Subject: Folding camera drone for our online shop

Hello,

We sell cameras and flying kit online, mostly to hobby film-makers and small property firms. We now want a camera drone of our own and expect to sell 20,000 a year at about €1,300. It may cost us €480 landed, with camera and battery.

Ready to fly, it may weigh 2.2 kg, of which 350 g is for the camera and its stabiliser. One battery must give 24 minutes of hover in calm air and stay under 100 Wh, so that it can go in cabin baggage. If one motor or propeller fails, the drone must still come down under control. It should notice a wall ahead. A 3 g touchdown must not break it. Customers fly in dry weather, from 0 to 40 °C.

The camera module is chosen: a 1-inch, 20 MP sensor with a 91° lens (measured across the diagonal, 3:2 picture) in a 25 mm barrel, with its own video board. The view must turn round endlessly, be set anywhere from 15° up to straight down, and stay level while the aircraft leans 25°. In level hover, no part of the aircraft may show in a level picture, whichever way the camera looks.

Most of our returns are parcel damage and propellers put on the wrong motor. With its propellers off, the drone must pack into 400 x 300 x 280 mm and survive a 1 m drop in its carton. Customers must change propellers and battery without tools, and a propeller must not fit the wrong motor.

The maker is a plastics moulder with its own board line. Its moulds take pieces up to 300 mm long. Final assembly is by hand, and nothing is soldered there.

Regards,
Product management

**Design reasoning**

**Six rotors that go into a carton**

The failed motor settles the layout. Four rotors with larger propellers would hover on less power, but a quad that loses one can't hold itself level. With six, I can throttle back the rotor opposite the dead one and fly on four. Those four can't tip the aircraft toward the dead rotor without also turning it, so the firmware must let the heading go and hold it level. I plan for 2.0 kg, or 19.6 N. Each rotor gives 8 N at 7,800 rpm, so four give 32 N.

The motors stand on a 260 mm radius, which also puts them 260 mm apart, and the propellers are 248 mm across. Each motor leans 3.5° about its arm, to alternate sides. In hover that adds 3.3 N x sin 3.5° x 0.26 m = 0.05 N m of yaw, about as much as the propeller's own reaction. It also brings some neighbouring tips to about 10 mm and spreads others to 15 mm.

Hover takes 190 W. Per rotor that is at most 32 W at 5,000 rpm, or 0.06 N m, against a motor rating of 0.09 N m. On four rotors each carries half as much again, 0.09 N m, so the pilot must land at once.

In 24 minutes hover uses 76 Wh. Four 5,250 mAh cells at 15.2 V would hold 79.8 Wh, and the aircraft would fall 72 s later. So the pack has 6,000 mAh cells of the same size, at 126 g each. They hold 91.2 Wh, nearly 29 minutes to empty. That asks 181 Wh/kg of them, which high-voltage pouch cells for drones reach, and full thrust draws 57 A, or 9.5 C of their 12 C. When 10 Wh are left, or the pack sinks to 14 V in hover, the firmware brings the aircraft down by itself while the pilot still steers. From 120 m at 2 m/s that takes a minute and 3.2 Wh.

A 520 mm motor circle must fold, and a frame with fixed arms wouldn't fit the maker's moulds anyway. Arms that swing flat and lie close round the body would run into the next hinge: the hinges stand 88 mm apart and the motors 172 mm beyond them. So the arms fold down, into height that the landing legs need in any case. The front and rear arms swing 100°; the side pair stops at 89.6°, on the legs. Folded, the aircraft is about 361 x 262 x 254 mm.

Each arm is a 12 mm carbon tube with a 1 mm wall, bonded and riveted into a moulded sleeve that turns on a 3 mm steel pin. The pin lies low, so thrust presses the sleeve against a solid face above it. Full thrust makes 8 N x 172 mm = 1.38 N m, or about 190 N at the middle of that face, 7.3 mm above the pin. The latch carries only the hanging arm: 90 g at 172 mm, 20 mm above the pin, is 8 N. It is a hook on a springy tongue of the sleeve itself, caught in a steel plate on the frame. The thumb presses the tongue to fold the arm.

**Nothing in the picture**

Fixed legs would stand in the view whenever the camera looked sideways. Half the height of a 3:2 picture from a 91° lens is 29.4° (tan 45.5° x 2/√13 = 0.564). So the legs swing up 76°, which lifts the feet a little over 30° above the lens axis.

A small gear motor turns an M3 screw in each leg drive. Its nut travels 12.5 mm, 8 mm from the leg's pivot, and swings a forked lever. At 0.5 mm pitch that is 25 turns, or 5 s at 300 rpm. A leg of 50 g held level needs 0.05 x 9.81 x 0.18 = 0.09 N m, about 11 N at the nut. With 0.2 friction in the thread and on the screw's collar, the motor's 0.025 N m gives about 30 N.

Landing is the hard case. At 3 g on slippery ground each leg takes 29 N at a lever of 100 mm, which is 2.9 N m. That is 286 N between fork and nut, of which 225 N goes down the screw into a washer on the case. The thread's 3.4° lead angle lies below its friction angle, so the leg holds without a brake.

A steady view asks for three motor-driven axes, and endless panning for a slip ring. The tilt stops stand at 50° up and 120° down; the extreme views plus 25° of lean need 40° and 115°. Roll has 40° each way. Two steel plates behind the video board balance the lens, so an offset of 0.25 mm on a 200 g camera costs 0.0005 N m of the tilt motor's 0.015. On roll, the 12 g tilt motor sits 30 mm off the axis: at worst 0.0035 N m against 0.03. Pan works against friction and, when the aircraft leans, against any imbalance: 5 mm on 300 g at 25° would take 0.006 N m of its 0.03.

The camera hangs on four hollow silicone dampers and a bellows. I estimate that it sinks 1.2 mm, which gives √(9.81/0.0012)/2π = 14 Hz, well below the 83 Hz of the rotors in hover. Two loose pins catch it if a damper tears.

Two 16 mm, 40 kHz transducers in the nose look for a wall: one sends, the other listens for the echo.

**Propellers and packs in strangers' hands**

A nut on each shaft would need a tool and would fit any motor. Instead the hub drops over a post, turns a quarter and is held by a sprung button. Drag tightens the twist. One hand has a 10 mm post with lugs reaching 7.3 mm, the other 9.6 mm and 8.1 mm. The first post is too thick for the other hub, and the second's lugs are too long for the first hub's keyways.

The battery slides in from the rear and forms the tail, with a latch in its lid. The whole gimbal slides off a rail under the belly. Its supply crosses by spring contacts, so no cable has to be unplugged and it can be packed or replaced alone.

**Where €480 decides**

Carbon plates with machined brackets would be stiffer, but they mean many pieces and much hand work. One frame moulded in 30 % glass-filled nylon carries arms, leg drives and boards, and guides and latches the battery. The shells are 1.4 mm PC-ABS; the lower one also bears the battery's weight and the gimbal. The motors' lean comes from two rivet holes drilled 3.5° apart in the bought tubes, so all six sleeves share one tool and so do all six pods. Of the arms' moulded pieces, only propellers and their adapters need two hands.

The gimbal's two links are die-cast aluminium, with only their seats milled; milling them from solid would cost too much at this volume. Latch plates and balance weights are stamped. Moulded walls get 0.5 to 1° of draft in most places, and several faces on which the mould halves shut lean 3.5°, which saves slides. Holes that must line up, such as the hinge bores, are reamed in jigs.

Motors, slip ring, cells, transducers and leg gear motors are bought.

**Assembly and service**

Arms are built complete, with wires threaded, and pinned to the frame. Belly shell and leg drives follow from below. The main board goes on top, and every lead plugs in from above; the phase wires end in 2 mm bullet plugs and hang in a loop at each fold. Then come roof, legs, gimbal, battery and propellers. Eight screws from below release the roof for service.

**Check against the brief**

- Mass: 2.0 kg on the estimate, against 2.2 kg. That margin is too thin to call met until a complete aircraft is weighed. The camera's 350 g is still to be weighed.
- Hover: 24 minutes uses 76 of the 81.2 Wh that can be flown before the firmware lands the aircraft. That would leave 1.6 minutes to spare, but the 190 W is an estimate and above 203 W the time is missed. Not shown, then, until hover power is measured at the final mass. The last 10 Wh would last 3.2 minutes, of which the landing takes about one.
- Pack under 100 Wh: met, 91.2 Wh.
- Lost rotor: thrust suffices; control is to be tested.
- Wall ahead: range to be tested.
- 3 g touchdown: to be tested. The nylon fork is what I watch; its stress under the 286 N must be worked out first.
- 0 to 40 °C, dry: to be tested. Vents are open and nothing is sealed against rain.
- View range and 25° lean: met by the stops; steadiness to be tested.
- Clear picture: to be tested, since the margin is a degree or so. With the view set up, or in fast flight, feet and propellers can show.
- Packed size: met, 361 x 262 x 254 mm in 400 x 300 x 280 mm.
- 1 m carton drop: to be tested. The height leaves 13 mm of padding above and below, so the stop averages at least 1,000/13 = 77 g, and the legs are meant for 3 g. The packing, not drawn so far, must carry the aircraft by its hull and not by its feet.
- Tool-free changes and handed propellers: met.
- Moulded length: met; the propeller is longest at 248 mm, of 300 mm allowed.
- No soldering on the final line: met by plugs, provided that lamp and sonar boards, contact blocks, and the pack's guard board with its socket arrive with their leads soldered on.
- €480: not costed; pieces, moulds and labour must be priced before release. The single frame, shared arm tools and castings serve it.

One hazard stays open: the motors are stopped by firmware, and only pulling the pack isolates them. A fault there could start a propeller under a customer's fingers, so the main board has a hardware lockout that keeps the motors dead until the pilot arms them. The gate drivers of each speed controller get their supply through a latch of their own, which is off when the pack goes in. It closes only when the receiver's arming output and the autopilot both call for it. While the rotor turns, it opens only when both let go; once the rotor has stood still for two seconds, which the voltage on the motor's phases shows, either is enough. So one false signal can neither release the motors on the ground, before a flight or after it, nor stop them in flight, and a latch that fails costs one rotor. An autopilot that hangs with the propellers turning still holds the latches closed, so nobody may reach in until they stand still. The main board needs a watchdog that withdraws a hung autopilot's call, so that the pilot can then open the latches by disarming; it isn't in the model yet.

Before release the lockout must be tested, and both landings flown, on low charge and on four rotors.

design.py (build123d, millimetres) builds the pieces and their assembly, and ends with product, the parts list, where each made piece names the folder of its shop programs. Its other words: bodies: what moves as one, the first standing still; joins: how the copies of a body hold; joints: a tree, each at 0 in the pose drawn; after: joints that move first; holds_by: the pair that keeps a setting, or hand, or load; lifted: off the floor for this move; stops: copies that meet at the end of a range; loops: pins that close a linkage; couples: gears, screws, belts and cables; springs: their two ends; cables: drawn only; order: each copy with the way it comes from, and how far; show: about six seconds of the product at work; comes_out: pulls right out; along: threaded on before the wire is fixed; limbs: a latch, tab or flap that bends as part of its piece; yearly: how many are made in a year; spec: the ratings, loads, sizes and flows of such a product; drives: what moves each axis; tools: tool points with their payload; balances: it walks, flies, swims or balances. Part 1 of 4:

FILE: design.py
"""Six-rotor camera drone with folding arms, retracting legs and a three-axis gimbal camera."""

import math
from bisect import bisect
from functools import cache
from itertools import accumulate, pairwise

from build123d import *


ADD, CUT, KEEP = Mode.ADD, Mode.SUBTRACT, Mode.INTERSECT
DRAFT = 0.8  # on moulded walls, degrees
SHUT = 3.5  # on faces where the halves of a mould shut on each other, degrees
PILOT, CLEAR = 1.8, 2.4  # holes for 2.2 thread-forming screws
SMALL_PILOT, SMALL_CLEAR = 1.4, 1.9  # holes for 1.7 thread-forming screws
M2_CLEAR = 2.2
BOSS = 4.8
ROOT_R, FRAME_R = 0.7, 1  # inside corners of the thin mouldings and of the frame: half their walls

# Airframe. The nose points to -y; u runs out along an arm, v across it.
ARM_BEARINGS = (0, 60, 120, 180, 240, 300)
MOTOR_RADIUS = 260
ARM_RISE = 17.5
CANT = 3.5  # each motor leans about its tube, to one side and the other in turn
HINGE_U, HINGE_Z = 88, 210.5
HINGE_DROP = 4.5  # the pin lies this far under the tube's axis
HINGE_D, HINGE_BORE, HINGE_FIT, HINGE_LENGTH = 3, 2.97, 3.03, 26  # the pin, its reamed bores in frame and sleeve, its length
FOLD, SIDE_FOLD = 100, 89.6  # the side arms come to rest on the legs
TUBE_D, TUBE_WALL, GLUE_GAP = 12, 1, 0.1

# Shells. Levels: height, half width, nose, tail, fullness, reach of the side and of the corner shoulders, shoulders' half width.
WALL = 1.4
SEAM_Z = 221
SEAM_RISE = (71, 13)  # outside this x the seam climbs the side shoulders at this angle
SHOULDER_FLARE = 0.17
HULL_STEPS = 30
TOP_LEVELS = [
    (216, 70.2, 99.2, 96.2, 2.4, 99.5, 99.5, 16.3),
    (222, 69.7, 98.7, 95.7, 2.4, 99, 99, 16),
    (228, 68.5, 97.5, 94.5, 2.4, 98, 98, 15.7),
    (233, 65, 93, 90, 2.4, 96.5, 96.5, 15.3),
    (236.2, 61, 88, 86, 2.4, 95.5, 95.5, 14.3),
    (236.9, 59, 85, 83, 2.4, 86, 89, 12.5),
    (237.6, 57.5, 82.5, 81, 2.4, 62, 78, 12),
    (239, 55.5, 79, 78, 2.4, 0, 0, 11.5),
    (242.5, 50, 69, 71, 2.4, 0, 0, 10),
    (246.3, 38, 52, 57, 2.3, 0, 0, 7.5),
    (249.2, 21, 29, 32, 2.1, 0, 0, 4),
    (250, 10, 14, 15, 2, 0, 0, 2),
]
BOTTOM_LEVELS = [
    (230, 70.4, 99.4, 96.4, 2.4, 99.6, 99.6, 16.4),
    (221, 69.8, 98.8, 95.8, 2.4, 99, 99, 16),
    (212, 68, 97.5, 94.5, 2.4, 98, 98, 15.7),
    (207, 66, 95.5, 92.5, 2.4, 93, 97, 15.3),
    (203, 63.5, 93.5, 90.5, 2.4, 85, 94, 14.5),
    (199.5, 61, 92, 89.5, 2.4, 74, 89, 12),
    (197, 58, 90.5, 88.5, 2.6, 58, 85, 11),
    (193, 52, 89.2, 87.7, 2.9, 0, 77, 10),
    (190, 44, 88.2, 87.2, 3.5, 0, 0, 9),
    (188.5, 34, 87.5, 86.5, 5, 0, 0, 8),
    (183, 32.7, 87, 86, 5, 0, 0, 8),
    (175, 32.3, 86, 85, 5, 0, 0, 8),
    (169.3, 31, 84, 84, 5, 0, 0, 8),
    (168.5, 22, 75, 75, 5, 0, 0, 6),
]
SHELL_SCREWS = [(27.5, -87), (69, -16.8), (69, 16.8), (28.6, 84.5)]  # right side
WELL_D, WELL_FLOOR = 4.8, 1.6
WELL_CHAMFER = 0.9  # clears the rounded roots of the frame's cheeks
SHELL_CLEAR = 2.9  # takes up the shrinkage of three mouldings over the 180 mm between these screws
MOUTH_HALF, MOUTH_TOP = 10.9, 233.9
CAP_Y, CAP_D, CAP_TOP = 28, 43, 254
PANEL = [(0, -89), (12, -87.8), (23, -84), (28, -71.5), (14, -74.8), (0, -75.8)]  # right half
PANEL_LAP, PANEL_DEPTH = 1.6, 2.6
PANEL_LINE = [(29, -69), (38, -30), (36, 45)]
PANEL_HOLES, PANEL_HOLE_D = [(7, -83.8), (7, -81.2)], 1  # right side; the beeper sounds through them
BUTTON_Y, BUTTON_SIZE, BUTTON_FLANGE, BUTTON_TOP, BUTTON_TRAVEL = -82.5, (10, 5), 232.2, 237.8, 0.25
VENT_WIDTH, VENT_PITCH = 2, 5
BELLY_Z, KEEL_Z, KEEL_HALF, KEEL_Y = 168.5, 158.5, 28, (14, 66)
NOSE_Y, NOSE_BACK, NOSE_HALF, NOSE_Z = -96, -79, 25, (176, 198)
SONAR_D, SONAR_PITCH, SONAR_Z, SONAR_LENGTH = 16, 27, 188, 12
BEZEL_D, BEZEL_H = 18, 0.4
SONAR_SCREWS, SONAR_LEAD_X = (182.5, 191.5), 6
SONAR_PINS, SONAR_PIN_D, SONAR_PIN_HOLE = (-5, 5), 1, 1.2  # a 16 mm transducer's two pins, as on the TCT40-16

# Inner frame and boards
DECK_Z, DECK_TOP = 215, 217
DECK_MID = (DECK_Z + DECK_TOP) / 2  # the cheeks are widest here
DECK = [(24, -90), (30, -90), (36, -80), (52, -56), (60, -32), (65, -20), (72, -19), (72, 19), (65, 20), (60, 32), (52, 56), (36, 78), (33, 87.5), (17, 88), (14, 94)]
CHEEK_IN, CHEEK_OUT = 10.7, 13.1
SILL_U, CHEEK_START, CHEEK_LOW = 54, 57, 207.2
BEAM_T, RING_U, FRONT_BEAM, REAR_BEAM = 2, 63, (-66.3, 201), (58.6, 230)  # cross beams: y, and the height of the free edge
STOP_U, BEND_U, BRIDGE_U, BRIDGE = 81.6, 75.5, 63, 2.2
KEEPER_T, KEEPER_HALF, KEEPER_BEND_R, KEEPER_SCREW = 0.8, 10, 1, (68.5, 6.3)
KEEPER_HOLE, KEEPER_PLAY, KEEPER_BAR = 2.8, 0.2, 3.2  # the wide holes let each keeper be set to its hook
BAY_HALF, BAY_WALL, BAY_REACH, BAY_FRONT, BAY_LOW = 24.4, 2, 48.5, -57, 177
BOARD_Z, BOARD_T, BOARD_R, TONGUE_HALF, TONGUE_END = 220, 1.6, 56, 14, -88
BOARD_SCREWS = [(0, -72), (-43, -25), (43, -25), (43, 25), (-43, 25)]
PHASE_U, PHASE_PITCH, LAMP_PLUG = 51.5, 8.5, (47, 16.5)  # on the main board's rim, at each arm
BULLET_HOLE, BULLET_H, PLUG_H = 2.8, 7, 4.3  # sockets for 2 mm bullet plugs, and the height of an upright JST plug
GIMBAL_PLUG, SONAR_PLUG, GPS_PLUG, RADIO_PLUG = (-9.5, -72.5), (9.5, -72.5), (0, 31), (0, 51)
RETRACT_BEARINGS, RETRACT_PLUG_R = (-30, 150), 41
LEAD_WINDOW, LEAD_WINDOW_SIZE = (18.2, -75.3), (6.5, 13.5)  # in the deck, beside the board's tongue: the belly's plugs come up here
PILOT_SIZE, PILOT_T, HEADER_X, HEADER_PINS, HEADER_PITCH, SOCKET_H, HEADER_H = (42, 46), 1.2, 15, 10, 2, 4.3, 2
PIN_REACH = 3.5  # of the headers in their sockets
PILOT_SCREWS, KEY_AT, KEY_D = [(0, -19.3), (0, 19.3)], (-8, 19.3), 2.5  # turned round, the autopilot stands on the key post and can't be plugged in
GPS_Z, GPS_SCREW_X = 237, 26
RADIO_Y = 69
PLUG_Z, PLUG_HALF, PLUG_DEPTH = 208.5, 12, 8  # the battery plug hangs under the main board, in a window of the deck
BLADES, BLADE_REACH, TAIL_ROWS, TAIL_D, TAIL_HOLE = (-8, -2.5, 2.5, 8), 6, (-59, -63), 1.8, 2  # two blades a pole, two solder tails a blade

# Battery
PACK_HALF, PACK_Y, PACK_Z, PACK_WALL, LID_T = 24, (-56.9, 108), (172.8, 213), 1.3, 1.4
CELL, CELL_Y = (43, 136, 8.5), 20.5  # the stack has 4.9 mm of room over it, to swell by a tenth
JACK_SIZE = (20, 7, 7)  # the pack's socket; its live contacts lie deep in slots
LATCH_ROOT, LATCH_BARB, LATCH_HALF, LATCH_T, LATCH_PRESS = 73, 91, 11, 1.7, 5
BULKHEAD_Y, TAIL_Y, TAIL_TOP = 89.6, 95.5, 220.5
LIP_R = 0.4  # at the roots of the lid's lips

# Arm sleeve: x along the tube from the hinge. Rows: x, half width, bottom, top, fullness.
SLEEVE_ROWS = [(-6, 10.6, -8.25, 18, 5), (5, 10.45, -8.1, 16.3, 4.4), (15, 10.25, -7.95, 14.3, 3.6), (26, 9.5, -7.75, 11.7, 3),
               (36, 8.4, -7.5, 9.4, 2.4), (44, 7.3, -7.3, 7.4, 2)]
SLIT_END, SLIT_Z, SLIT_R, TONGUE_X = 35.5, 7.65, 0.5, 15  # the centre and radius of the slit's round end, and the tongue's free end
SLIT_FLOOR, SLIT_ROOF = [(28, 8.1), (TONGUE_X, 7.9)], [(29, 9.6), (TONGUE_X, 10.1)]  # from x = 29 on the tongue is a leaf of even thickness
LEAF_EDGE = [(25, 7.4), (29, 5.3), (33.5, 4.7), (SLIT_END, 5.3)]  # x and half width: the leaf's edges are blunt, so that they fill
PRESS_STOP, PRESS_GAP = (17, 19.5), 0.9  # a lug under the thumb ends the tongue's travel at 1.8 mm and under 0.8 % of strain
HOOK_X, HOOK_HALF, HOOK_Z, BARB, TONGUE_PRESS = 1, 4, 14.6, 1.5, 3.4  # the barb stands clear over the keeper's upper edge
HOOK_LEAN = 13  # the catch face overhangs, so that the arm's weight draws the hook in
LUG_R = 3.7
CABLE_NOTCH = 3  # the floor between the lugs is open up to here
TUBE_START, ARM_TUBE = 18, 143
SLEEVE_RIVET_X, POD_RIVET_X, RIVET_D, RIVET_HOLE = 26, -32.5, 2.4, 2.5  # the tube's two holes are CANT apart, to the left or to the right

# Motor pod: z = 0 at its top. Neck rows as for the sleeve, from where the tube's axis crosses the motor's.
POD_D, POD_AXIS, POD_SEAT, POD_FLOOR, POD_WALL = 37, 1.8, -3.5, -5.5, 1.7
POD_SKIRT, POD_SLANT = -11, 15.5
NECK_ROWS = [(-40.3, 7.3, -7.3, 7.2, 2), (-33, 7.7, -7.5, 7.3, 2.1), (-26, 8.6, -7.7, 7.4, 2.3), (-20, 10.4, -7.9, 7.5, 2.5),
             (-15, 13.2, -8, 7.5, 2.6), (-10, 14.5, -8, 7.5, 2.6)]
DOME_R, DOME_LOW, DOME_WALL = 16.4, -19.3, 1.2
DOME_FLOOR = 1.1  # under the screws' heads
LAMP_Z, LAMP_T, LAMP_R, LAMP_LEAD_X, LAMP_SCREWS = -9, 1, 14.5, -6.5, [(8.2, 8.2), (8.2, -8.2)]
MOTOR_D, MOTOR_H, MOTOR_SEAT, SEAT_D = 31, 18.7, 19.9, 20.8
MOTOR_HOLES = [(8, 0), (-8, 0), (0, 9.5), (0, -9.5)]  # the 16 x 19 motor foot, M3

# Propeller and its twist lock
HUB_D, ADAPTER_H, HUB_H = 25, 6.3, 6.4
SIDE_HOLE_D, SIDE_HOLE_Z = 1.2, 3
STEM_D, LUG_T, LUG_W, KEYWAY, FINGER, LOCK_TRAVEL, LOCK_BITE, LOCK_LEAD = 6, 2, 3.4, 3.6, 3.5, 1.8, 1.4, 0.2
POSTS = {1: (10, 7.3), -1: (9.6, 8.1)}  # diameter, and reach of the lugs: neither hand takes the other's propeller
HUB_LAND, HUB_FIT, SEAT_FIT = 2, 0.04, 0.02  # the hub centres on a land at the post's foot, the adapter on the bell's seat
LUG_RAMP, LUG_PINCH = 0.2, 0.03  # the twist draws the lugs up a ramp, which clamps the hub
ADAPTER_SCREWS, ADAPTER_FLOOR, ADAPTER_RIBS = [(6.1, 6.1), (-6.1, -6.1)], 2.5, (45, 112.5, 157.5)  # each rib has a twin opposite
SPRING_WIRE, SPRING_D, SPRING_COILS, SPRING_FITTED, SPRING_FREE = 0.4, 3.8, 10, 12, 15.5
# Blade rows: radius, leading edge y and z, trailing edge y and z, thickness.
BLADE_ROWS = [(10, 4, 4.8, -4.5, 1.8, 2.2), (16, 6, 5, -8, -1, 2.6), (25, 10, 5.4, -14, -5, 2.5), (38, 12, 5.6, -15.5, -5, 2.2),
              (56, 10.5, 4.6, -13.5, -3.5, 1.9),
              (80, 8, 3.5, -10, -1.8, 1.6), (104, 5.3, 2.5, -7, -0.4, 1.3), (119, 3.8, 1.9, -5.2, 0.2, 1.1), (124, 1.5, 1.3, -3, 0.6, 1)]
BLADE_EDGE = 0.6  # thick enough for the mould to fill

# Legs. The trunnion and the T-joint have z up the leg and x outboard.
PIVOT_X, PIVOT_Z = 40.8, 174.5
PIVOT_D, PIVOT_FIT = 3.96, 4  # the pin, which its head and a clip hold, and its reamed bores in case and trunnion
LEG_LEAN, LEG_SWING = 28.5, 76  # raised, the feet lie above the camera's level view
LEG_OFFSET, LEG_SOCKET, LEG_START, LEG_TUBE, SOCKET_D = 0.8, (-14.5, -32), -16.5, 167, 14.5
SOCKET_RIB_X, SOCKET_RIB_TOP = 2.2, -19
LEG_BOLTS = (-25.5, -176)
SKID_AT, SKID_D, SKID_TUBE, TEE_LENGTH, TEE_TOP, TEE_RIVET_Y = (11, -190.3), 10, 244, 42, 23, 14
FOOT_D, FOOT_LENGTH, FOOT_END = 25, 42, 128
CASE_X, CASE_LOW, CASE_HALF, CASE_WALL = (-14.2, 5.5), -13.5, 9.5, 1.3
GATE_TOP = 8  # of the opening in which the leg swings
CASE_SCREWS, CASE_TOP_SCREW, ANTENNA_SCREW = [(0.7, -10.8), (0.7, 12), (0.7, 27)], (1.6, 5), (-3.6, -6.4)
CRANK, NUT_D, NUT_LENGTH, FORK_HALF, FORK_GAP = 8, 5, 15, 5, 3.6
LEAD_D, LEAD_PITCH, GEARBOX_Z, THRUST_Z, LEAD_END = 3, 0.5, 14, -10.6, -12
COLLAR_Z, LEAD_COLLAR = (10.4, 11.3), 5  # a collar on the lead screw bears up on the case, within the gearbox's end float
ENCODER_Z = (24, 25, 28)  # over the gearbox's face: the encoder's board, and the top of its magnet
THRUST_WASHER = (2.2, 5, 0.3)  # ISO 7089 M2, under the lead screw's shoulder
FORK = [(3.4, -6.7), (7.6, -7.5), (11.2, -4.3), (11.2, 4), (7, 5.6), (0, 4.3)]  # its outline, along and across its slot
FORK_ROOT = [(3.2, 7), (4.3, -3.5), (1.1, -8)]  # where the gap between the fork's cheeks ends, along and across it

# Gimbal mount
PAN_Y = -42
RAIL_Y, RAIL_Z, RAIL_T, RAIL_HALF, RAIL_WEB = (-78, -6), 161, 1.8, 17.3, 14
RAIL_SCREWS = [(10.9, -70), (10.9, -32)]
TAB_ROOT, TAB_END, TAB_HALF, TAB_BARB, TAB_PRESS = -46, -88, 7.4, -69, 3.8
CONTACT_Y, CONTACT_SIZE = 24, (15, 6)  # behind the pan axis
PAD_H, PAD_RAMP = 0.6, 4  # the pads stand over the shoe and press the pins in by 0.5; a ramp behind them lifts the pins
CLAW_Y, CLAW_LENGTH = 14, 14
RUNNER_X, RUNNER_END, SLIDE_PLAY = (11.9, 13.7), 28, 0.1  # claws over the rail and runners under it, each with this play
PLATE_H, PLATE_FLOOR, PLATE_WALL, PLATE_BODY, LOBE_R = 9, 1.5, 1.3, (52, 68), 7.7
UPPER_Z, LOWER_Z = 149, 133.2  # the plates' faces toward the dampers
DAMPER_AT, DAMPER_D, DAMPER_NECK, DAMPER_FOLD = (27.5, 24), 13.6, 8.4, 1.8
BELLOWS_D, BELLOWS_NECK, BELLOWS_FOLD = 42, 35, 1.4
# In silicone of 40 Shore A the folds give 2.5 N/mm in all: the camera sinks 1.2 mm and bounces at 14 Hz
DAMPER_WALL, BELLOWS_WALL, LIP, LIP_H = 1, 0.8, 1.2, 1
DROP_HEAD, DROP_TRAVEL = 10, 2.6
LID_SCREW, CONTROL_SIZE, CONTROL_SCREWS, CONTROL_Z = (18.5, 27.3), (42, 38), [(-10, -15), (10, 15)], 154
CONTROL_BOSS = 1.5  # over the shoe, round the tips of that board's screws
LID_PLAY, GATE_ROOM = 0.15, 0.6  # round a lid, and at its rear edge, where the gate's stub stands
COLLAR_D, COLLAR_LOW = 33, 118
PAN_LEAD, PAN_SLOT, TILT_LEAD = (0, -11.2), (10.6, 4.4), 7  # ways for the leads; the pan motor's plug passes its slot
YOKE_CORE = 0.4  # the cores of the two leads that run along the yoke: 32 AWG in FEP
JUNCTION_HALF, JUNCTION_Y, JUNCTION_T = 11.6, (16.5, 37.5), 0.8  # the board in the pan arm
RING_PLUG, ROLL_PLUG, TILT_PLUG, CAMERA_PLUG = (0, 20.4), (-8.2, 29.6), (8.2, 30.1), (0, 34)  # on that board

# Gimbal links and camera; the camera's pieces and the yoke have their origin in the ball's centre.
BALL_Y, BALL_Z, BALL_R, BALL_WALL, BALL_SIDE, BALL_LOW, BALL_TOP = -52, 61, 31.5, 1.6, 25.5, -28.8, 29.3
FIN_PITCH, FIN_COUNT, FIN_ROOT = 2.6, 10, 27
BALL_SCREW, MODULE_SCREW_Z, MODULE_Y, PROCESSOR_Y, EAR_R = (17, 16), 18, -7, 9, 15.5
# Two steel plates round the heat sink balance the lens on the tilt axis
WEIGHT_D, WEIGHT_T, WEIGHT_Y, WEIGHT_WINDOW, WEIGHT_NOTCH = 40, 2.5, 21, (21, 23), (2.4, 15.6)
WEIGHT_SCREW, WEIGHT_HOLE = (15.2, 2), 2.5
LENS_D, LENS_FRONT, RING_D, RING_FRONT, BARREL_D = 25, -25, 44.6, -28, 41.7
LIGHT_AT = (-16.8, 19.7)
TILT_RANGE, ROLL_RANGE = (-50, 120), 40  # the view is set from 15 up to 90 down; the rest makes up for the airframe's pitch
TILT_STOP_R, ROLL_STOP_R = 12.5, 15.2
TILT_PIN, ROLL_PIN, PIN_PRESS = (2, 10), (3, 20), 0.02  # hardened dowels of ISO 8734
PORT_HALF, PORT_Y, PORT_Z, PORT_T, PORT_CORNER, FAN_SIZE, FAN_Y = 11.2, (1.4, 9.4), -26.5, 2, 2, (20, 6), 20
# Gimbal motors: diameter, length, bore, end plates, thread, number of screws, their radius in the stator and in the rotor.
BIG_MOTOR = (25, 13.5, 7, 2.7, 2, 3, 9.5, 8)
SMALL_MOTOR = (22, 8.5, 3, 2, 1.6, 2, 7, 4.2)
# Each stator is centred by its spigot, the small rotor by the end of its shaft, the big rotors by their rims
SPIGOTS, SPIGOT_H, SHAFT_END, RIM_GRIP, MOTOR_FIT = {BIG_MOTOR: 14, SMALL_MOTOR: 9}, 1.2, 1.5, 1.2, 0.03
YOKE_IN, YOKE_OUT, YOKE_BACK, YOKE_T, YOKE_HALF, YOKE_TIP = 34.5, 37.2, 36, 3, 10, 8.8
YOKE_SEAT_END = 13
CAP_SCREW_Z, SIDE_CAP_D, SIDE_CAP_X = 6.8, 33.4, (26.3, 40.2)
ARM_D, ARM_Z, ARM_WALL, ARM_DEPTH, ARM_BOSS_Y = 29.4, (106.7, 117.6), 1.7, 7, 27
ARM_TILT = 2.1  # the pan arm and its cover lean so in their moulds, whose halves shut along the arm's back
ROLL_WALL, COVER_T, COVER_SCREW = 3.5, 1.2, (11.3, 59.5)
IDLER_BEARING = (5, 13, 4)  # 695
STOCK = 0.4  # left on the die castings' seats

def sin(a):
    return math.sin(math.radians(a))


def cos(a):
    return math.cos(math.radians(a))


def tan(a):
    return math.tan(math.radians(a))


def polar(angle, u, v=0):
    """The place u out along that bearing and v to the left of it."""
    return u * cos(angle) - v * sin(angle), u * sin(angle) + v * cos(angle)


def both(*spots):
    """The places and their mirror images across x = 0."""
    return [(s * x, *rest) for x, *rest in spots for s in (1, -1)]


def corners(x, y, y0=0):
    return both((x, y0 - y), (x, y0 + y))


def oblong(x0, x1, y0, y1):
    return [(x0, y0), (x1, y0), (x1, y1), (x0, y1)]


def mirrored(half):
    """A whole outline from its right half."""
    return [*half, *[(-x, y) for x, y in reversed(half) if x]]


ALONG_X = Plane.YZ  # sketch (y, z), height x
ALONG_Y = Plane.XZ  # sketch (x, z), height -y


def outline(points, r=0):
    """A flat face through the points, with corners of radius r."""
    turn = sum(a[0] * b[1] - b[0] * a[1] for a, b in zip(points, [*points[1:], points[0]]))
    face = Face(Wire.make_polygon(points if turn > 0 else points[::-1]))
    return face.fillet_2d(r, face.vertices()) if r else face


def sketch(shape, z=0, r=0, on=Plane.XY):
    """An outline, as points or a face, drawn at height z over a plane."""
    face = shape if isinstance(shape, Face) else outline(shape, r)
    return on * Pos(0, 0, z) * (face if face.normal_at().Z > 0 else -face)


def disc(d, z=0, at=(0, 0), on=Plane.XY):
    return on * Pos(*at, z) * Face(Wire.make_circle(d / 2))


def prism(shape, z0, z1, draft=0, r=0, on=Plane.XY):
    """An outline drawn at height z0 and extruded to z1; a positive draft narrows it on the way."""
    face = Pos(0, 0, z0) * (shape if isinstance(shape, Face) else outline(shape, r))
    if not draft:
        return on * Solid.extrude(face, (0, 0, z1 - z0))
    far = face.outer_wire().offset_2d(-abs(z1 - z0) * tan(draft), kind=Kind.INTERSECTION)
    return on * Solid.make_loft([face.outer_wire(), Pos(0, 0, z1 - z0) * far], ruled=True)


def peg(at, d, z0, z1, draft=0, on=Plane.XY):
    """A round boss or hole, d across at height z0; a positive draft narrows it toward z1."""
    far = d - 2 * abs(z1 - z0) * tan(draft)
    (low, d0), (high, d1) = sorted([(z0, d), (z1, far)])
    base = Plane((*at, low))
    return on * (Solid.make_cone(d0 / 2, d1 / 2, high - low, base) if draft else Solid.make_cylinder(d / 2, high - low, base))


def block(x0, x1, y0, y1, z0, z1):
    return prism(oblong(x0, x1, y0, y1), z0, z1)


def section(profile, on=Plane.XY):
    """Half a round piece, from points of (radius, height); a point given in a list is the middle of an arc."""
    spots = [Vector(p[0], 0, p[1]) for p in profile]
    edges = []
    for k, p in enumerate(profile):
        after = (k + 1) % len(profile)
        if isinstance(p, list):
            edges.append(Edge.make_three_point_arc(spots[k - 1], spots[k], spots[after]))
        elif not isinstance(profile[after], list):
            edges.append(Edge.make_line(spots[k], spots[after]))
    return on * Face(Wire(edges))


def turned(profile, on=Plane.XY):
    return on * Solid.revolve(section(profile), 360, Axis.Z)


def socket(stop, mouth):
    """A tube's bore along z: tight at its stop, with draft and a lead-in toward its mouth."""
    r, lead = TUBE_D / 2 + 0.03, math.copysign(0.25, stop - mouth)
    wide = r + abs(stop - mouth) * tan(0.52)
    return turned([(0, stop), (r, stop), (wide, mouth + lead), (wide + 0.2, mouth), (0, mouth)])


def slot_face(a, b, width):
    way = math.degrees(math.atan2(b[1] - a[1], b[0] - a[0]))
    with BuildSketch() as slot:
        with Locations(((a[0] + b[0]) / 2, (a[1] + b[1]) / 2)):
            SlotCenterToCenter(math.dist(a, b), width, rotation=way)
    return slot.face()


def between(a, b, f):
    return [p + (q - p) * f for p, q in zip(a, b)]


def faired(rows, steps, apart=lambda a, b: b[0] - a[0]):
    """Rows faired into each other and given at even steps, so that a loft through them doesn't bulge."""
    for _ in range(3):
        rows = [rows[0], *[between(a, b, f) for a, b in zip(rows, rows[1:]) for f in (0.25, 0.75)], rows[-1]]
    run = [0, *accumulate(apart(a, b) for a, b in zip(rows, rows[1:]))]
    spots = [(bisect(run, s := run[-1] * k / steps) - 1, s) for k in range(steps)]
    return [*[between(rows[k], rows[k + 1], (s - run[k]) / (run[k + 1] - run[k])) for k, s in spots], rows[-1]]


def loop(points):
    return Wire([Edge.make_spline(points, periodic=True, parameters=list(range(len(points) + 1)))])


def oval(x, half, low, high, n, mid=0):
    """A section across x: 2 * half wide at height mid, from low to high; n is 2 for an ellipse and more for a fuller one."""
    radii = [(a, (abs(cos(a)) ** n + abs(sin(a)) ** n) ** (-1 / n)) for a in range(-90, 270, 15)]
    return loop([(x, half * r * cos(a), mid + (high - mid if sin(a) > 0 else mid - low) * r * sin(a)) for a, r in radii])


def inside_corners(piece):
    """The edges at which two faces meet in a sharp inside corner."""
    sides = {}
    for face in piece.faces():
        for edge in face.edges():
            sides.setdefault(edge, []).append(face)
    return ShapeList(edge for edge, (a, *others) in sides.items() for b in others
                     if a.normal_at(edge @ 0.5).cross(b.normal_at(edge @ 0.5)).dot(edge % 0.5) < -0.6)


def roots(piece, z):
    """The inside corners in which walls, ribs and bosses stand on the floor at that height."""
    rims = {edge for face in piece.faces().filter_by(Plane.XY) if abs(face.center().Z - z) < 0.01 and face.area > 10 for edge in face.edges()}
    return inside_corners(piece).filter_by(lambda edge: edge in rims)


def upright_corners(piece, height):
    """The inside corners between walls of that height or more."""
    return inside_corners(piece).filter_by(lambda edge: abs((edge @ 1 - edge @ 0).Z) > height)


def round_about(edges, places, reach, on=Plane.XY):
    """The edges that lie so near one of these places, as seen square to the plane."""
    return edges.filter_by(lambda edge: any(math.dist(tuple(on.to_local_coords(edge @ 0.5))[:2], at) < reach for at in places))


def facing(at, way):
    """The place of a screw or pin at a point, with its head toward that way."""
    return Location(Plane(at, z_dir=way))


UP, DOWN = (0, 0, 1), (0, 0, -1)

# Sizes that follow from the others
MOTOR_X = (MOTOR_RADIUS - HINGE_U) / cos(ARM_RISE) + HINGE_DROP * tan(ARM_RISE)
POD_STOP = TUBE_START + ARM_TUBE - MOTOR_X
KEEPER_Z = HOOK_Z + 0.2
BRIDGE_TOP = HINGE_Z + (KEEPER_Z + HINGE_DROP - (HINGE_U - BEND_U) * sin(ARM_RISE)) / cos(ARM_RISE)
BEND_X = (BEND_U - HINGE_U) * cos(ARM_RISE) + (BRIDGE_TOP - HINGE_Z) * sin(ARM_RISE)
BOARD_TOP = BOARD_Z + BOARD_T
PILOT_Z = BOARD_TOP + SOCKET_H + HEADER_H
CASE_TOP = DECK_Z - PIVOT_Z
NUT_Z = CRANK * tan(LEG_SWING / 2)
LEAD_SHOULDER = THRUST_Z + THRUST_WASHER[2] + 0.05
DAMPER_H = UPPER_Z - LOWER_Z
SHOE_TOP, COVER_Z = UPPER_Z + PLATE_H, LOWER_Z - PLATE_H
PAN_SEAT = COVER_Z - BIG_MOTOR[1]
ROLL_SEAT = BALL_Y - PAN_Y + YOKE_BACK + BIG_MOTOR[1]
TILT_SEAT = YOKE_IN - SMALL_MOTOR[1]
ARM_BACK, ROLL_SEAT_TOP = ROLL_SEAT + ARM_DEPTH, BALL_Z + ROLL_STOP_R + 4
COVER_SEAT = ARM_BACK - 0.3  # the arm's back at the cover's lower screws
KEEPER_WINDOW = (-3.2 - BEND_X, HOOK_X + (KEEPER_Z + KEEPER_T - HOOK_Z) * tan(HOOK_LEAN) + KEEPER_PLAY - BEND_X)  # from the bend
KEEPER_START, KEEPER_END = BRIDGE_U - BEND_U + 1.5, KEEPER_WINDOW[1] + KEEPER_BAR
FORK_ANGLE = 180 - LEG_SWING / 2 - LEG_LEAN
TEE_X, TEE_STOP, TEE_BOLT = LEG_OFFSET - SKID_AT[0], LEG_START - LEG_TUBE - SKID_AT[1], LEG_BOLTS[1] - SKID_AT[1]
TEE_R = SKID_D / 2 + 2
FOOT_BORE = FOOT_LENGTH - FOOT_END + SKID_TUBE / 2
LID_SEAT = PLATE_H - 3  # where the lids' screw wells bear
LID_GATE_Y = PLATE_BODY[1] / 2 - PLATE_WALL - GATE_ROOM
CLAW_IN = RAIL_WEB + ROOT_R  # the claws clear the rounded root of the rail's web
CLAW_LOW, RUNNER_H = RAIL_Z + RAIL_T + SLIDE_PLAY - SHOE_TOP, RAIL_Z - SLIDE_PLAY - SHOE_TOP
DROP_PIN = DAMPER_H + 2 * (PLATE_FLOOR + LIP_H) + DROP_TRAVEL
JUNCTION_Z = ARM_Z[0] + ARM_WALL
TONGUE_BEND = (SLIT_END + SLIT_FLOOR[0][0]) / 2  # the middle of the tongue's leaf
LUG_Z = HUB_H - 0.1 - LUG_T  # the lugs' underside, over the hub's
IDLER_LENGTH = YOKE_OUT - TILT_SEAT
RING_LENGTH = LENS_FRONT + 2.5 - RING_FRONT
ARM_FRAME = Pos(HINGE_U, 0, HINGE_Z) * Rot(0, -ARM_RISE, 0) * Pos(0, 0, HINGE_DROP)
NECK_FRAME = Pos(0, 0, -POD_AXIS) * Rot(0, -ARM_RISE, 0)


# Shells

def hull_ring(z, half, nose, tail, n, side_reach, corner_reach, width):
    """The hull's plan at one level: an oval with six shoulders, as points from the tail round the left side."""
    def edge(bearing, v):
        near, far = 0, 120
        for _ in range(24):
            x, y = polar(bearing, u := (near + far) / 2, v)
            near, far = (near, u) if abs(x / half) ** n + abs(y / (tail if y > 0 else nose)) ** n > 1 else (u, far)
        return u

    def shoulder(bearing, reach):
        flanks = []
        for s in (-1, 1):
            out = max(reach - edge(bearing, s * width), 0)
            foot = width + max(SHOULDER_FLARE * out, 0.55 * width - out / 2, 2)
            root, corner, tip = (edge(bearing, s * foot), s * foot), *[(max(reach, edge(bearing, s * f * width)), s * f * width) for f in (1, 0.6)]
            f = min(0.5, 6 / math.dist(root, corner))
            flanks.append([polar(bearing, *p) for p in (root, (corner[0] + f * (root[0] - corner[0]), corner[1] + f * (root[1] - corner[1])), corner,
                                                        tip)])
        return [*flanks[0], polar(bearing, max(reach, edge(bearing, 0))), *flanks[1][::-1]]

    def bay(a, b, shares):
        start, end = (math.degrees(math.atan2(p[1], p[0])) for p in (a, b))
        return [polar(t, edge(t, 0)) for t in (start + (end - start) * f for f in shares)]

    front, side, rear = shoulder(-60, corner_reach), shoulder(0, side_reach), shoulder(60, corner_reach)
    right = [*bay((0, -1), front[0], (0.4, 0.75)), *front, *bay(front[-1], side[0], (0.25, 0.5, 0.75)), *side,
             *bay(side[-1], rear[0], (0.25, 0.5, 0.75)), *rear, *bay(rear[-1], (0, 1), (0.25, 0.6))]
    guide = [Vector(x, y, z) for x, y in [(0, tail), *[(-x, y) for x, y in right[::-1]], (0, -nose), *right]]
    return [(guide[k - 1] + p * 4 + guide[(k + 1) % len(guide)]) / 6 for k, p in enumerate(guide)]


@cache
def hull_rings(side):
    return faired([hull_ring(*level) for level in (TOP_LEVELS if side > 0 else BOTTOM_LEVELS)], HULL_STEPS, lambda a,
                  b: sum((q - p).length for p, q in zip(a, b)))


@cache
def hull(side, depth=0):
    """The smooth body of the top (1) or bottom (-1) shell, or the same so far under its skin."""
    rings, wires = hull_rings(side), []
    for j, ring in enumerate(rings):
        points = []
        for k, p in enumerate(ring):
            inward = (rings[min(j + 1, HULL_STEPS)][k] - rings[max(j - 1, 0)][k]).cross(ring[(k + 1) % len(ring)] - ring[k - 1]).normalized() * side
            if j in (0, HULL_STEPS):
                inward = Vector(inward.X, inward.Y, -side if j else 0)
            points.append(p + inward * depth)
        wires.append(loop(points))
    return Solid.make_loft(wires)


def beyond_seam(side):
    """All that lies above (1) or below (-1) the seam."""
    knee, angle = SEAM_RISE
    top = SEAM_Z + (105 - knee) * tan(angle)
    return prism(mirrored([(knee, SEAM_Z), (105, top), (150, top), (150, SEAM_Z + side * 110)]), -150, 150, on=ALONG_Y)


def top_mouths():
    mouth = prism(mirrored([(MOUTH_HALF + 0.3, 212), (MOUTH_HALF, MOUTH_TOP)]), 91, 112, r=4, on=ALONG_X)
    return [Rot(0, 0, a) * mouth for a in ARM_BEARINGS]


def panel_outline(more=0):
    return Face(outline(mirrored(PANEL)).outer_wire().offset_2d(0.8 + more))


def antenna_cap(depth=0):
    r = CAP_D / 2 - depth
    return Pos(0, CAP_Y) * turned([(0, 240 - depth), (r + 2, 240 - depth), (r, CAP_TOP - 3.2 - depth / 2), [r - 1.6, CAP_TOP - 1.5 - depth],
                                   (r - 5, CAP_TOP - 0.8 - depth), [r / 2, CAP_TOP - 0.3 - depth], (4, CAP_TOP - depth), (0, CAP_TOP - depth)])


def top_windows():
    """The window for the gloss panel, and the vents over the tail."""
    vents = [prism(slot_face((k * VENT_PITCH, 60), (k * VENT_PITCH, 73), VENT_WIDTH), 234, 250) for k in range(-3, 4)]
    return [prism(panel_outline(), 228, 246), *vents]


@cache
def panel_lines():
    """The two grooves that run back from the gloss panel."""
    strips = [prism([(s * x + d, y) for d, way in ((0.45, 1), (-0.45, -1)) for x, y in PANEL_LINE[::way]], 234, 252) for s in (1, -1)]
    return [strip - hull(1, 0.35) for strip in strips]


@cache
def make_top_shell():
    with BuildPart() as shell:
        add(hull(1))
        add(antenna_cap() - hull(1, WALL / 2))
        fillet(round_about(inside_corners(shell), [(0, CAP_Y)], CAP_D), ROOT_R)
        add(beyond_seam(-1), mode=CUT)
        add(hull(1, WALL) + antenna_cap(WALL), mode=CUT)
        add(panel_lines(), mode=CUT)
        bosses = [peg(at, BOSS - 0.2, DECK_TOP, 245, -0.5) for at in both(*SHELL_SCREWS)] + [peg(at, BOSS, GPS_Z + BOARD_T, 255, -DRAFT)
                for at in both((GPS_SCREW_X, CAP_Y))]
        add(Compound(bosses) & hull(1, WALL / 2))
        fillet(round_about(inside_corners(shell), both(*SHELL_SCREWS, (GPS_SCREW_X, CAP_Y)), BOSS), ROOT_R)
        add([peg(at, PILOT, DECK_TOP, DECK_TOP + 7.5) for at in both(*SHELL_SCREWS)] + [peg(at, PILOT, GPS_Z, GPS_Z + 7.2)
                for at in both((GPS_SCREW_X, CAP_Y))] + top_mouths() + top_windows(), mode=CUT)
    return shell.part


def button_outline(more=0):
    reach = (BUTTON_SIZE[0] - BUTTON_SIZE[1]) / 2
    return slot_face((-reach, BUTTON_Y), (reach, BUTTON_Y), BUTTON_SIZE[1] + 2 * more)


@cache
def make_top_panel():
    with BuildPart() as panel:
        add(prism(panel_outline(-0.1), 226, 246) & hull(1))
        add(prism(panel_outline(PANEL_LAP), 225, 245) & hull(1, WALL + 0.05))  # the flange is bonded under the shell
        add(hull(1, PANEL_DEPTH), mode=CUT)
        extrude(sketch(button_outline(0.15), 228), 18, mode=CUT)
        add([peg(at, PANEL_HOLE_D, 228, 246) for at in both(*PANEL_HOLES)], mode=CUT)
    return panel.part


def button_wells():
    return [peg(at, 1.8, BUTTON_FLANGE, BUTTON_FLANGE + 3.6, 1) for at in both((2.9, BUTTON_Y))]


def make_power_button():
    foot, flange = BOARD_TOP + 5, BUTTON_FLANGE
    with BuildPart() as button:
        extrude(sketch(button_outline(), flange), BUTTON_TOP + 2 - flange, taper=0.5)
        split(bisect_by=Plane((0, BUTTON_Y, BUTTON_TOP), z_dir=(0, -sin(20), cos(20))), keep=Keep.BOTTOM)
        extrude(sketch(button_outline(0.9), flange), 1.2)
        extrude(disc(3, flange, at=(0, BUTTON_Y)), foot - flange, taper=1)
        add(button_wells(), mode=CUT)
    return button.part


def bottom_mouths():
    """The notches that let the arms hang; their back is the stop of the fold."""
    hang = FOLD - ARM_RISE
    back = SLEEVE_ROWS[1][2] + HINGE_DROP - 0.05
    side = [(HINGE_U + s * cos(hang) + back * sin(hang), HINGE_Z - s * sin(hang) + back * cos(hang)) for s in (-24, 30)]
    notch = prism([*side, (112, side[1][1]), (112, side[0][1])], -15, 15,
                  on=ALONG_Y) & prism(mirrored([(MOUTH_HALF - 0.25, 180), (MOUTH_HALF + 0.35, 236)]), 70, 115, on=ALONG_X)
    return [Rot(0, 0, a) * notch for a in ARM_BEARINGS]


def battery_mouth():
    return prism(mirrored([(PACK_HALF + 0.1, PACK_Z[0] - 0.3), (PACK_HALF + 0.8, 232)]), -112, -70, r=1, on=ALONG_Y)


def keel(depth=0):
    return prism(oblong(depth - KEEL_HALF, KEEL_HALF - depth, KEEL_Y[0] + depth, KEEL_Y[1] - depth), BELLY_Z + 0.9 + depth, KEEL_Z + depth, 14,
                 r=8 - depth)


def nose_outline(more=0):
    return outline(oblong(-NOSE_HALF - more, NOSE_HALF + more, NOSE_Z[0] - more, NOSE_Z[1] + more), 7 + more)


def nose_window():
    return prism(nose_outline(0.05), 72, 100, on=ALONG_Y)


def wells(d, top):
    return [peg(at, d, top, 186, -DRAFT) for at in both(*SHELL_SCREWS)]


def retract_windows():
    window = prism(oblong(PIVOT_X + CASE_X[0] - 0.3, PIVOT_X + CASE_X[1] + 0.3, -CASE_HALF - 1.7, CASE_HALF + 1.7), 198, 160, -0.6, r=1)
    return [window, Rot(0, 0, 180) * window]


def belly_holes():
    vents = [prism(slot_face((-14, y), (14, y), VENT_WIDTH), KEEL_Z - 1, KEEL_Z + 2) for y in range(KEEL_Y[0] + 11, KEEL_Y[1] - 8, VENT_PITCH)]
    return [*vents, *[peg(at, CLEAR, BELLY_Z - 1, BELLY_Z + 2) for at in both(*RAIL_SCREWS)],
            prism(oblong(-6, 6, PAN_Y + CONTACT_Y - 9, PAN_Y + CONTACT_Y + 2), BELLY_Z - 1, BELLY_Z + 2, r=2)]


@cache
def make_bottom_shell():
    with BuildPart() as shell:
        add(hull(-1))
        add([keel(), *[prism(slot_face((x, -68), (x, -20), 7), BELLY_Z + 0.9, BELLY_Z - 0.9, 25) for x in (-24, 24)]])
        room = hull(-1, WALL)
        add(room.fillet(ROOT_R, room.edges().sort_by(Axis.Z)[:1]) + keel(WALL), mode=CUT)
        fillet(roots(shell, KEEL_Z + WALL), ROOT_R)
        add(bottom_mouths(), mode=CUT)
        add(beyond_seam(1), mode=CUT)
        posts = [post.chamfer(WELL_CHAMFER, None, post.edges().group_by(Axis.Z)[-1]) for post in wells(WELL_D + 2.2, DECK_Z)]
        add(Compound(posts) & hull(-1, WALL / 2))
        fillet(round_about(inside_corners(shell), both(*SHELL_SCREWS), WELL_D), ROOT_R)
        add([prism(oblong(x - 0.6, x + 0.6, y0, y1), PACK_Z[0], BELLY_Z + 1, -1) for x in (-16, 16)
             for y0, y1 in ((BAY_FRONT, KEEL_Y[0] - 2), (KEEL_Y[1] + 2, 76))])  # battery runners
        fillet(roots(shell, BELLY_Z + WALL).filter_by(lambda edge: BAY_FRONT - 1 < edge.center().Y < KEEL_Y[0]), ROOT_R)
        add(wells(WELL_D, DECK_Z - WELL_FLOOR) + [peg(at, SHELL_CLEAR, DECK_Z - 3, DECK_Z) for at in both(*SHELL_SCREWS)], mode=CUT)
        add([battery_mouth(), *retract_windows(), *belly_holes(), nose_window()], mode=CUT)
    return shell.part


def nose_body(depth=0):
    """The sonar housing, or the room in it."""
    face = outline(oblong(depth - NOSE_HALF + 1.8, NOSE_HALF - 1.8 - depth, NOSE_Z[0] + 2.4 + depth, NOSE_Z[1] - 0.6 - depth), 6.5 - depth)
    stations = [(nose_outline(-depth), NOSE_BACK), (nose_outline(-depth - 0.13), NOSE_Y + 4), (face, NOSE_Y + depth)]
    return Solid.make_loft([ALONG_Y * Pos(0, 0, -y) * f.outer_wire() for f, y in stations], ruled=True)


def make_sonar_nose():
    with BuildPart() as nose:
        add(nose_body())
        add(nose_body(WALL), mode=CUT)
        add([peg((0, z), 4, -NOSE_Y - SONAR_LENGTH, -NOSE_Y - 1, -DRAFT, ALONG_Y) for z in SONAR_SCREWS])
        add([peg((0, z), SMALL_PILOT, -NOSE_Y - SONAR_LENGTH, -NOSE_Y - 5, 0.5, ALONG_Y) for z in SONAR_SCREWS], mode=CUT)
        add([peg(at, BEZEL_D, -NOSE_Y, BEZEL_H - NOSE_Y, 30, ALONG_Y) for at in both((SONAR_PITCH / 2, SONAR_Z))])
        with BuildSketch(ALONG_Y.offset(BEZEL_H - NOSE_Y)):
            with Locations(*both((SONAR_PITCH / 2, SONAR_Z))):
                Circle((SONAR_D + GLUE_GAP) / 2)
        extrude(amount=-5, mode=CUT)
    return nose.part


# Inner frame

def bracket_room():
    """The channel between two cheeks, with the ribs that take the arm's thrust."""
    half = [(CHEEK_START - 1, CHEEK_IN), (STOP_U - 2, CHEEK_IN), (STOP_U - 2, CHEEK_IN - 2.8), (STOP_U - 0.05, CHEEK_IN - 2.8),
            (STOP_U - 0.05, CHEEK_IN), (104, CHEEK_IN)]
    upper = prism([*half, *[(u, -v) for u, v in half[::-1]]], BRIDGE_TOP - BRIDGE, DECK_Z, -0.55)
    grown = (BRIDGE_TOP - BRIDGE - DECK_Z) * tan(0.55)
    return upper + prism(oblong(CHEEK_START - 1 - grown, 104 + grown, -CHEEK_IN - grown, CHEEK_IN + grown), DECK_Z, 200, -0.55)


CHEEK_FRONT = HINGE_U + LUG_R
CHEEK_CROWN = [(CHEEK_START + 0.2, DECK_TOP + 1), (BRIDGE_U, BRIDGE_TOP), (STOP_U + 0.4, BRIDGE_TOP), (CHEEK_FRONT, DECK_TOP),
               (CHEEK_FRONT + 0.2, DECK_MID)]  # the cheeks' upper edge, as seen from the side


def make_bracket():
    side = [(CHEEK_START, DECK_Z), *CHEEK_CROWN, (CHEEK_FRONT, HINGE_Z - 1), (CHEEK_FRONT - 2.4, CHEEK_LOW), (SILL_U + 0.1, CHEEK_LOW), (SILL_U, DECK_Z)]
    with BuildPart() as bracket:
        extrude(sketch(side, -15, on=ALONG_Y), 30)
        extrude(sketch(mirrored([(CHEEK_OUT - 0.15, 205), (CHEEK_OUT, DECK_MID), (CHEEK_OUT - 0.2, 229)]), 50, on=ALONG_X), 50, mode=KEEP)
        extrude(sketch(oblong(BEND_U + 1.5, 90, -HOOK_HALF - 1.5, HOOK_HALF + 1.5), BRIDGE_TOP - BRIDGE - 1), BRIDGE + 2, mode=CUT)
    return bracket.part


def beam(a, b, edge):
    """A rib between two places, from the deck up or down to its free edge."""
    return prism(slot_face(a, b, BEAM_T), DECK_Z if edge < DECK_Z else DECK_TOP, edge, 0.55)


def side_beams():
    """On the right: the ring from bracket to bracket, and the webs that lead the cheeks on to the retract's socket and the bay's wall."""
    v = (CHEEK_IN + CHEEK_OUT) / 2
    beams = []
    for s in (1, -1):
        ring = (RING_U, s * v), polar(s * 60, RING_U, -s * v)
        beams += [beam(*ring, CHEEK_LOW + 0.3), beam(*ring, BRIDGE_TOP - 0.6),
                  beam((PIVOT_X + CASE_X[1], s * (CASE_HALF + 1.3)), (SILL_U + 1.5, s * v), CHEEK_LOW + 0.3),
                  beam(polar(s * 60, 31, -s * v), polar(s * 60, SILL_U + 1.5, -s * v), CHEEK_LOW + 0.3)]
    return beams


def cross_beams():
    """They close the ring: under the deck before the battery, and over it behind the board."""
    v = (CHEEK_IN + CHEEK_OUT) / 2
    return [beam(*both(((abs(y) * cos(60) - v) / sin(60) + reach, y)), edge) for (y, edge), reach in ((FRONT_BEAM, 0), (REAR_BEAM, 2))]

def plug_window():
    """The battery plug comes down through it with the main board; the front beam takes the pack's push, the two shoulders its pull."""
    front, side, blades = BAY_FRONT - PLUG_DEPTH - 0.1, PLUG_HALF + 0.15, BLADES[-1] + 1.2
    return mirrored([(side, front), (side, BAY_FRONT + 0.1), (blades, BAY_FRONT + 0.1), (blades, BAY_FRONT + BLADE_REACH + 0.5)])


def cheek_places(u, v):
    """That place on both sides of every arm."""
    return [polar(a, u, s * v) for a in ARM_BEARINGS for s in (1, -1)]


def keeper_screws():
    return cheek_places(*KEEPER_SCREW)


def retract_screws():
    return corners(PIVOT_X + CASE_TOP_SCREW[0], CASE_TOP_SCREW[1])


def in_socket(edge):
    """A retract's case fills these corners."""
    x, y, _ = edge.center()
    return abs(y) < CASE_HALF + 0.5 and BAY_HALF + 1 < abs(x) < PIVOT_X + CASE_X[1] + 0.5


def deck_windows():
    """For air, for the belly's leads, the battery's latch, the retracts' encoders and leads, and the battery plug."""
    with BuildSketch(Plane.XY.offset(DECK_Z - FRAME_R)) as windows:
        for y, length in ((-33, 20), (0, 24), (35, 22)):
            with Locations((0, y)):
                RectangleRounded(34, length, 5)
        with Locations(*both(LEAD_WINDOW)):
            RectangleRounded(*LEAD_WINDOW_SIZE, 1.5)
        with Locations((0, LATCH_BARB - 2.4)):
            Rectangle(2 * LATCH_HALF + 1, 5)
        with Locations(*both((PIVOT_X - CRANK, 0))):
            RectangleRounded(9.5, 17, 2)
        add(outline(plug_window()))
    return windows.sketch


@cache
def frame_moulding():
    """The frame before its hinge bores are drilled."""
    case_in, case_out, case_side = BAY_HALF + 1, PIVOT_X + CASE_X[1] + 0.05, CASE_HALF + 0.05
    with BuildPart() as frame:
        extrude(sketch(mirrored(DECK), DECK_Z, r=2), DECK_TOP - DECK_Z)
        bracket, room = make_bracket(), bracket_room()
        add([Rot(0, 0, a) * bracket for a in ARM_BEARINGS])
        add([Rot(0, 0, a) * room for a in ARM_BEARINGS], mode=CUT)
        add([peg(at, 4.4, BRIDGE_TOP - BRIDGE + 0.5, BRIDGE_TOP - 6.2, DRAFT) for at in keeper_screws()])
        fillet(roots(frame, BRIDGE_TOP - BRIDGE), FRAME_R)
        bay = prism(oblong(BAY_HALF - 1, BAY_HALF + BAY_WALL, -BAY_REACH, BAY_REACH), DECK_Z, BAY_LOW, 0.55)
        socket = prism([(case_in, case_side), (case_out, case_side), (case_out, -case_side), (case_in, -case_side), (case_in, -case_side - 2),
                        (case_out + 2, -case_side - 2), (case_out + 2, case_side + 2), (case_in, case_side + 2)], DECK_Z, 201, 0.55)
        for part in (bay, socket, *side_beams()):
            add([part, part.mirror(Plane.YZ)])
        add(prism(oblong(-BAY_HALF, BAY_HALF, BAY_FRONT - 0.5, 80), DECK_Z, BAY_LOW - 1, -0.55), mode=CUT)
        rear_cheek = (BAY_HALF, (BAY_HALF * sin(60) + CHEEK_OUT) / cos(60))  # where the bay cuts it
        ridges = frame.edges().filter_by(lambda edge: edge.center().Z < DECK_Z and abs((edge @ 1 - edge @ 0).Z) > 7)
        fillet(round_about(ridges, both(rear_cheek), 1), 3)
        add(cross_beams())
        add([peg(at, BOSS, BOARD_Z, DECK_TOP - 0.5, -DRAFT) for at in BOARD_SCREWS] + [peg((0, BUTTON_Y - 2), 3, BOARD_Z, DECK_TOP - 0.5, -DRAFT)])
        add([peg(at, BOSS, PILOT_Z, DECK_TOP - 0.5, -DRAFT) for at in PILOT_SCREWS]
            + [peg(KEY_AT, KEY_D, PILOT_Z + PIN_REACH + 0.3, DECK_TOP - 0.5, -0.55)])
        walls = upright_corners(frame, 7).filter_by(lambda edge: not in_socket(edge))
        walls = walls.filter_by(lambda edge: edge.center().Z < DECK_Z or RING_U < math.hypot(edge.center().X, edge.center().Y) < BEND_U)
        fillet(walls - round_about(walls, cheek_places(SILL_U, CHEEK_OUT), 1), 1.5 * FRAME_R)
        fillet((roots(frame, DECK_Z) + roots(frame, DECK_TOP)).filter_by(lambda edge: not in_socket(edge)), FRAME_R)
        extrude(deck_windows(), DECK_TOP - DECK_Z + FRAME_R, mode=CUT)
        add([peg(at, PILOT + 0.05, PILOT_Z, DECK_Z, 0.55) for at in PILOT_SCREWS], mode=CUT)
        add([peg(at, PILOT, DECK_Z - 1, BRIDGE_TOP) for at in keeper_screws() + BOARD_SCREWS], mode=CUT)
        with BuildSketch(Plane.XY.offset(DECK_Z)):
            with Locations(*retract_screws()):
                Circle(CLEAR / 2)
            with Locations(*both(*SHELL_SCREWS)):
                Circle(SHELL_CLEAR / 2)
        extrude(amount=DECK_TOP - DECK_Z, mode=CUT)
    return frame.part


@cache
def make_frame():
    with BuildPart() as frame:
        add(frame_moulding())
        add([Rot(0, 0, a) * peg((HINGE_U, HINGE_Z), HINGE_BORE, -14, 14, on=ALONG_Y) for a in ARM_BEARINGS], mode=CUT)
    return frame.part


def make_keeper():
    """The catch plate of an arm; its origin is the bend, on the bridge."""
    t, tilted = KEEPER_T, Plane.XY.rotated((0, -ARM_RISE, 0))
    with BuildPart() as keeper:
        with BuildSketch(Plane.XZ):
            with BuildLine():
                FilletPolyline((KEEPER_START, t / 2), (-t / 2 * tan(ARM_RISE / 2), t / 2), polar(ARM_RISE, KEEPER_END, t / 2),
                               radius=KEEPER_BEND_R + t / 2)
            trace(line_width=t)
        extrude(amount=KEEPER_HALF, both=True)
        extrude(sketch(oblong(*KEEPER_WINDOW, -HOOK_HALF - 0.6, HOOK_HALF + 0.6), -1, r=0.4, on=tilted), 3, mode=CUT)
        with Locations((KEEPER_SCREW[0] - BEND_U, 0)):
            with GridLocations(0, 2 * KEEPER_SCREW[1], 1, 2):
                Hole(KEEPER_HOLE / 2)
    return keeper.part


# Battery

def pack_outline(less=0):
    face = outline(oblong(less - PACK_HALF, PACK_HALF - less, PACK_Y[0] + less, PACK_Y[1] - less))
    face = face.fillet_2d(13 - less, face.vertices().group_by(Axis.Y)[-1])
    return face.fillet_2d(3.5 - less, face.vertices().group_by(Axis.Y)[0])


def pack_room():
    half, floor = JACK_SIZE[0] / 2 + 0.05, PLUG_Z - JACK_SIZE[2] / 2
    notch = prism(oblong(-half, half, PACK_Y[0], PACK_Y[0] + 3), floor, PACK_Z[1], -SHUT)
    return prism(pack_outline(PACK_WALL), PACK_Z[1], PACK_Z[0] + PACK_WALL, DRAFT) + notch


def make_battery_case():
    with BuildPart() as case:
        extrude(sketch(pack_outline(), PACK_Z[1]), PACK_Z[0] - PACK_Z[1], taper=DRAFT)
        add(pack_room(), mode=CUT)
        # A bulkhead behind the cells; the latch comes down on it, not on them.
        add(prism(oblong(0.9 - PACK_HALF, PACK_HALF - 0.9, BULKHEAD_Y, BULKHEAD_Y + 1.1), PACK_Z[1] - (BULKHEAD_Y + 0.5 - LATCH_ROOT) * tan(LATCH_PRESS),
                  PACK_Z[0] + PACK_WALL - 0.2, -0.52) & prism(pack_outline(PACK_WALL / 2), PACK_Z[1], PACK_Z[0], DRAFT))
        fillet(upright_corners(case, 20) + roots(case, PACK_Z[0] + PACK_WALL), ROOT_R)
        rim = PACK_HALF - PACK_WALL - 0.05
        lead_in = mirrored([(rim, PACK_Z[1] - LIP_R), (rim + LIP_R, PACK_Z[1])])  # for the lid's lips
        add(prism(lead_in, -BULKHEAD_Y, -PACK_Y[0] - 4.5, on=ALONG_Y), mode=CUT)
    return case.part


def tail_hump(depth=0):
    plan = pack_outline(0.3 + depth) & outline(oblong(-30, 30, TAIL_Y + depth, 120))
    return prism(plan.face(), PACK_Z[1] + (-0.5 if depth else 0.5), TAIL_TOP - depth, 4)


def latch_slot():
    half, end = LATCH_HALF, PACK_Y[1] - 4.5
    return prism(mirrored([(half, end), (half, LATCH_ROOT), (half + 1.1, LATCH_ROOT), (half + 1.1, end + 1.1)]), PACK_Z[1] - 1, TAIL_TOP + 1, -DRAFT)


def make_battery_lid():
    z, top = PACK_Z[1], PACK_Z[1] + LID_T
    with BuildPart() as lid:
        extrude(sketch(pack_outline(), z), LID_T)
        add(tail_hump())
        add(tail_hump(PACK_WALL), mode=CUT)
        fillet(upright_corners(lid, 4) + roots(lid, TAIL_TOP - PACK_WALL), ROOT_R)
        add([prism(oblong(x - 0.5, x + 0.5, PACK_Y[0] + 6, BULKHEAD_Y - 2), z, z - 1.5)
             for x in (PACK_WALL + 0.6 - PACK_HALF, PACK_HALF - PACK_WALL - 0.6)])  # locating lips
        fillet(roots(lid, z), LIP_R)
        extrude(sketch(oblong(-LATCH_HALF - 0.5, LATCH_HALF + 0.5, LATCH_ROOT - 8, LATCH_BARB - 2), z), LATCH_T)
        extrude(sketch(oblong(-5, 5, PACK_Y[0] + JACK_SIZE[1] + 0.1, PACK_Y[0] + JACK_SIZE[1] + 1.6), z), -4, taper=DRAFT)  # backs the socket
        extrude(sketch([(LATCH_BARB - 4, top), (LATCH_BARB, top), (LATCH_BARB, DECK_Z + 1.1), (LATCH_BARB - 0.7, DECK_Z + 1.1)], 0.5 - LATCH_HALF,
                       on=ALONG_X), 2 * LATCH_HALF - 1)
        add(latch_slot(), mode=CUT)
    return lid.part


# Arms

def sleeve_stop(z):
    """Where the sleeve's stop face, upright when the arm is raised, lies at that height."""
    return (STOP_U - HINGE_U + (z + HINGE_DROP) * sin(ARM_RISE)) / cos(ARM_RISE)


def sleeve_relief():
    """Seen from the side: all behind the tongue and the lugs."""
    low, (_, wall_top) = -HINGE_DROP, SLIT_FLOOR[-1]
    lug = [(LUG_R * cos(a), low + LUG_R * sin(a)) for a in (180, 202, 225, 248)]
    return prism([(TONGUE_X, wall_top), (sleeve_stop(6.8), 6.8), (sleeve_stop(2), 2), *lug, (1, low - LUG_R - 1), (-30, low - LUG_R - 1),
                  (-30, 40), (TONGUE_X, 40)], -40, 40, on=ALONG_Y)


def sleeve_slit():
    """The slit under the press tongue, with its round end, and less the lug that stops the tongue."""
    with BuildSketch() as slit:
        with BuildLine():
            end = ThreePointArc(*[(SLIT_END + SLIT_R * cos(a), SLIT_Z + SLIT_R * sin(a)) for a in (77, 0, -97)])
            Polyline(end @ 1, *SLIT_FLOOR, *SLIT_ROOF[::-1], end @ 0)
        make_face()
    lug = block(*PRESS_STOP, -2.5, 2.5, SLIT_FLOOR[-1][1] + PRESS_GAP, 12)
    flank = prism([*LEAF_EDGE, (SLIT_END, 20), (LEAF_EDGE[0][0], 20)], SLIT_FLOOR[0][1], 12)
    half = prism(slit.face(), 0, 20, -0.55, on=ALONG_Y) + flank
    return half + half.mirror(Plane.XZ) - lug


def sleeve_rooms():
    """The room for the cable's loop, and its way into the tube."""
    room = prism(outline(oblong(-7.5, 7.5, -6.1, 12), 3.6), TUBE_START - 1.5, -8, -1, on=ALONG_X) & block(-9, 20, -9, 9, -9, SLIT_FLOOR[0][1])
    return [room, peg((0, 0), TUBE_D - 2.4, 10, TUBE_START, on=ALONG_X), prism(oblong(-7.6, 7.6, -12, -4), CABLE_NOTCH, -8, -DRAFT, on=ALONG_X)]
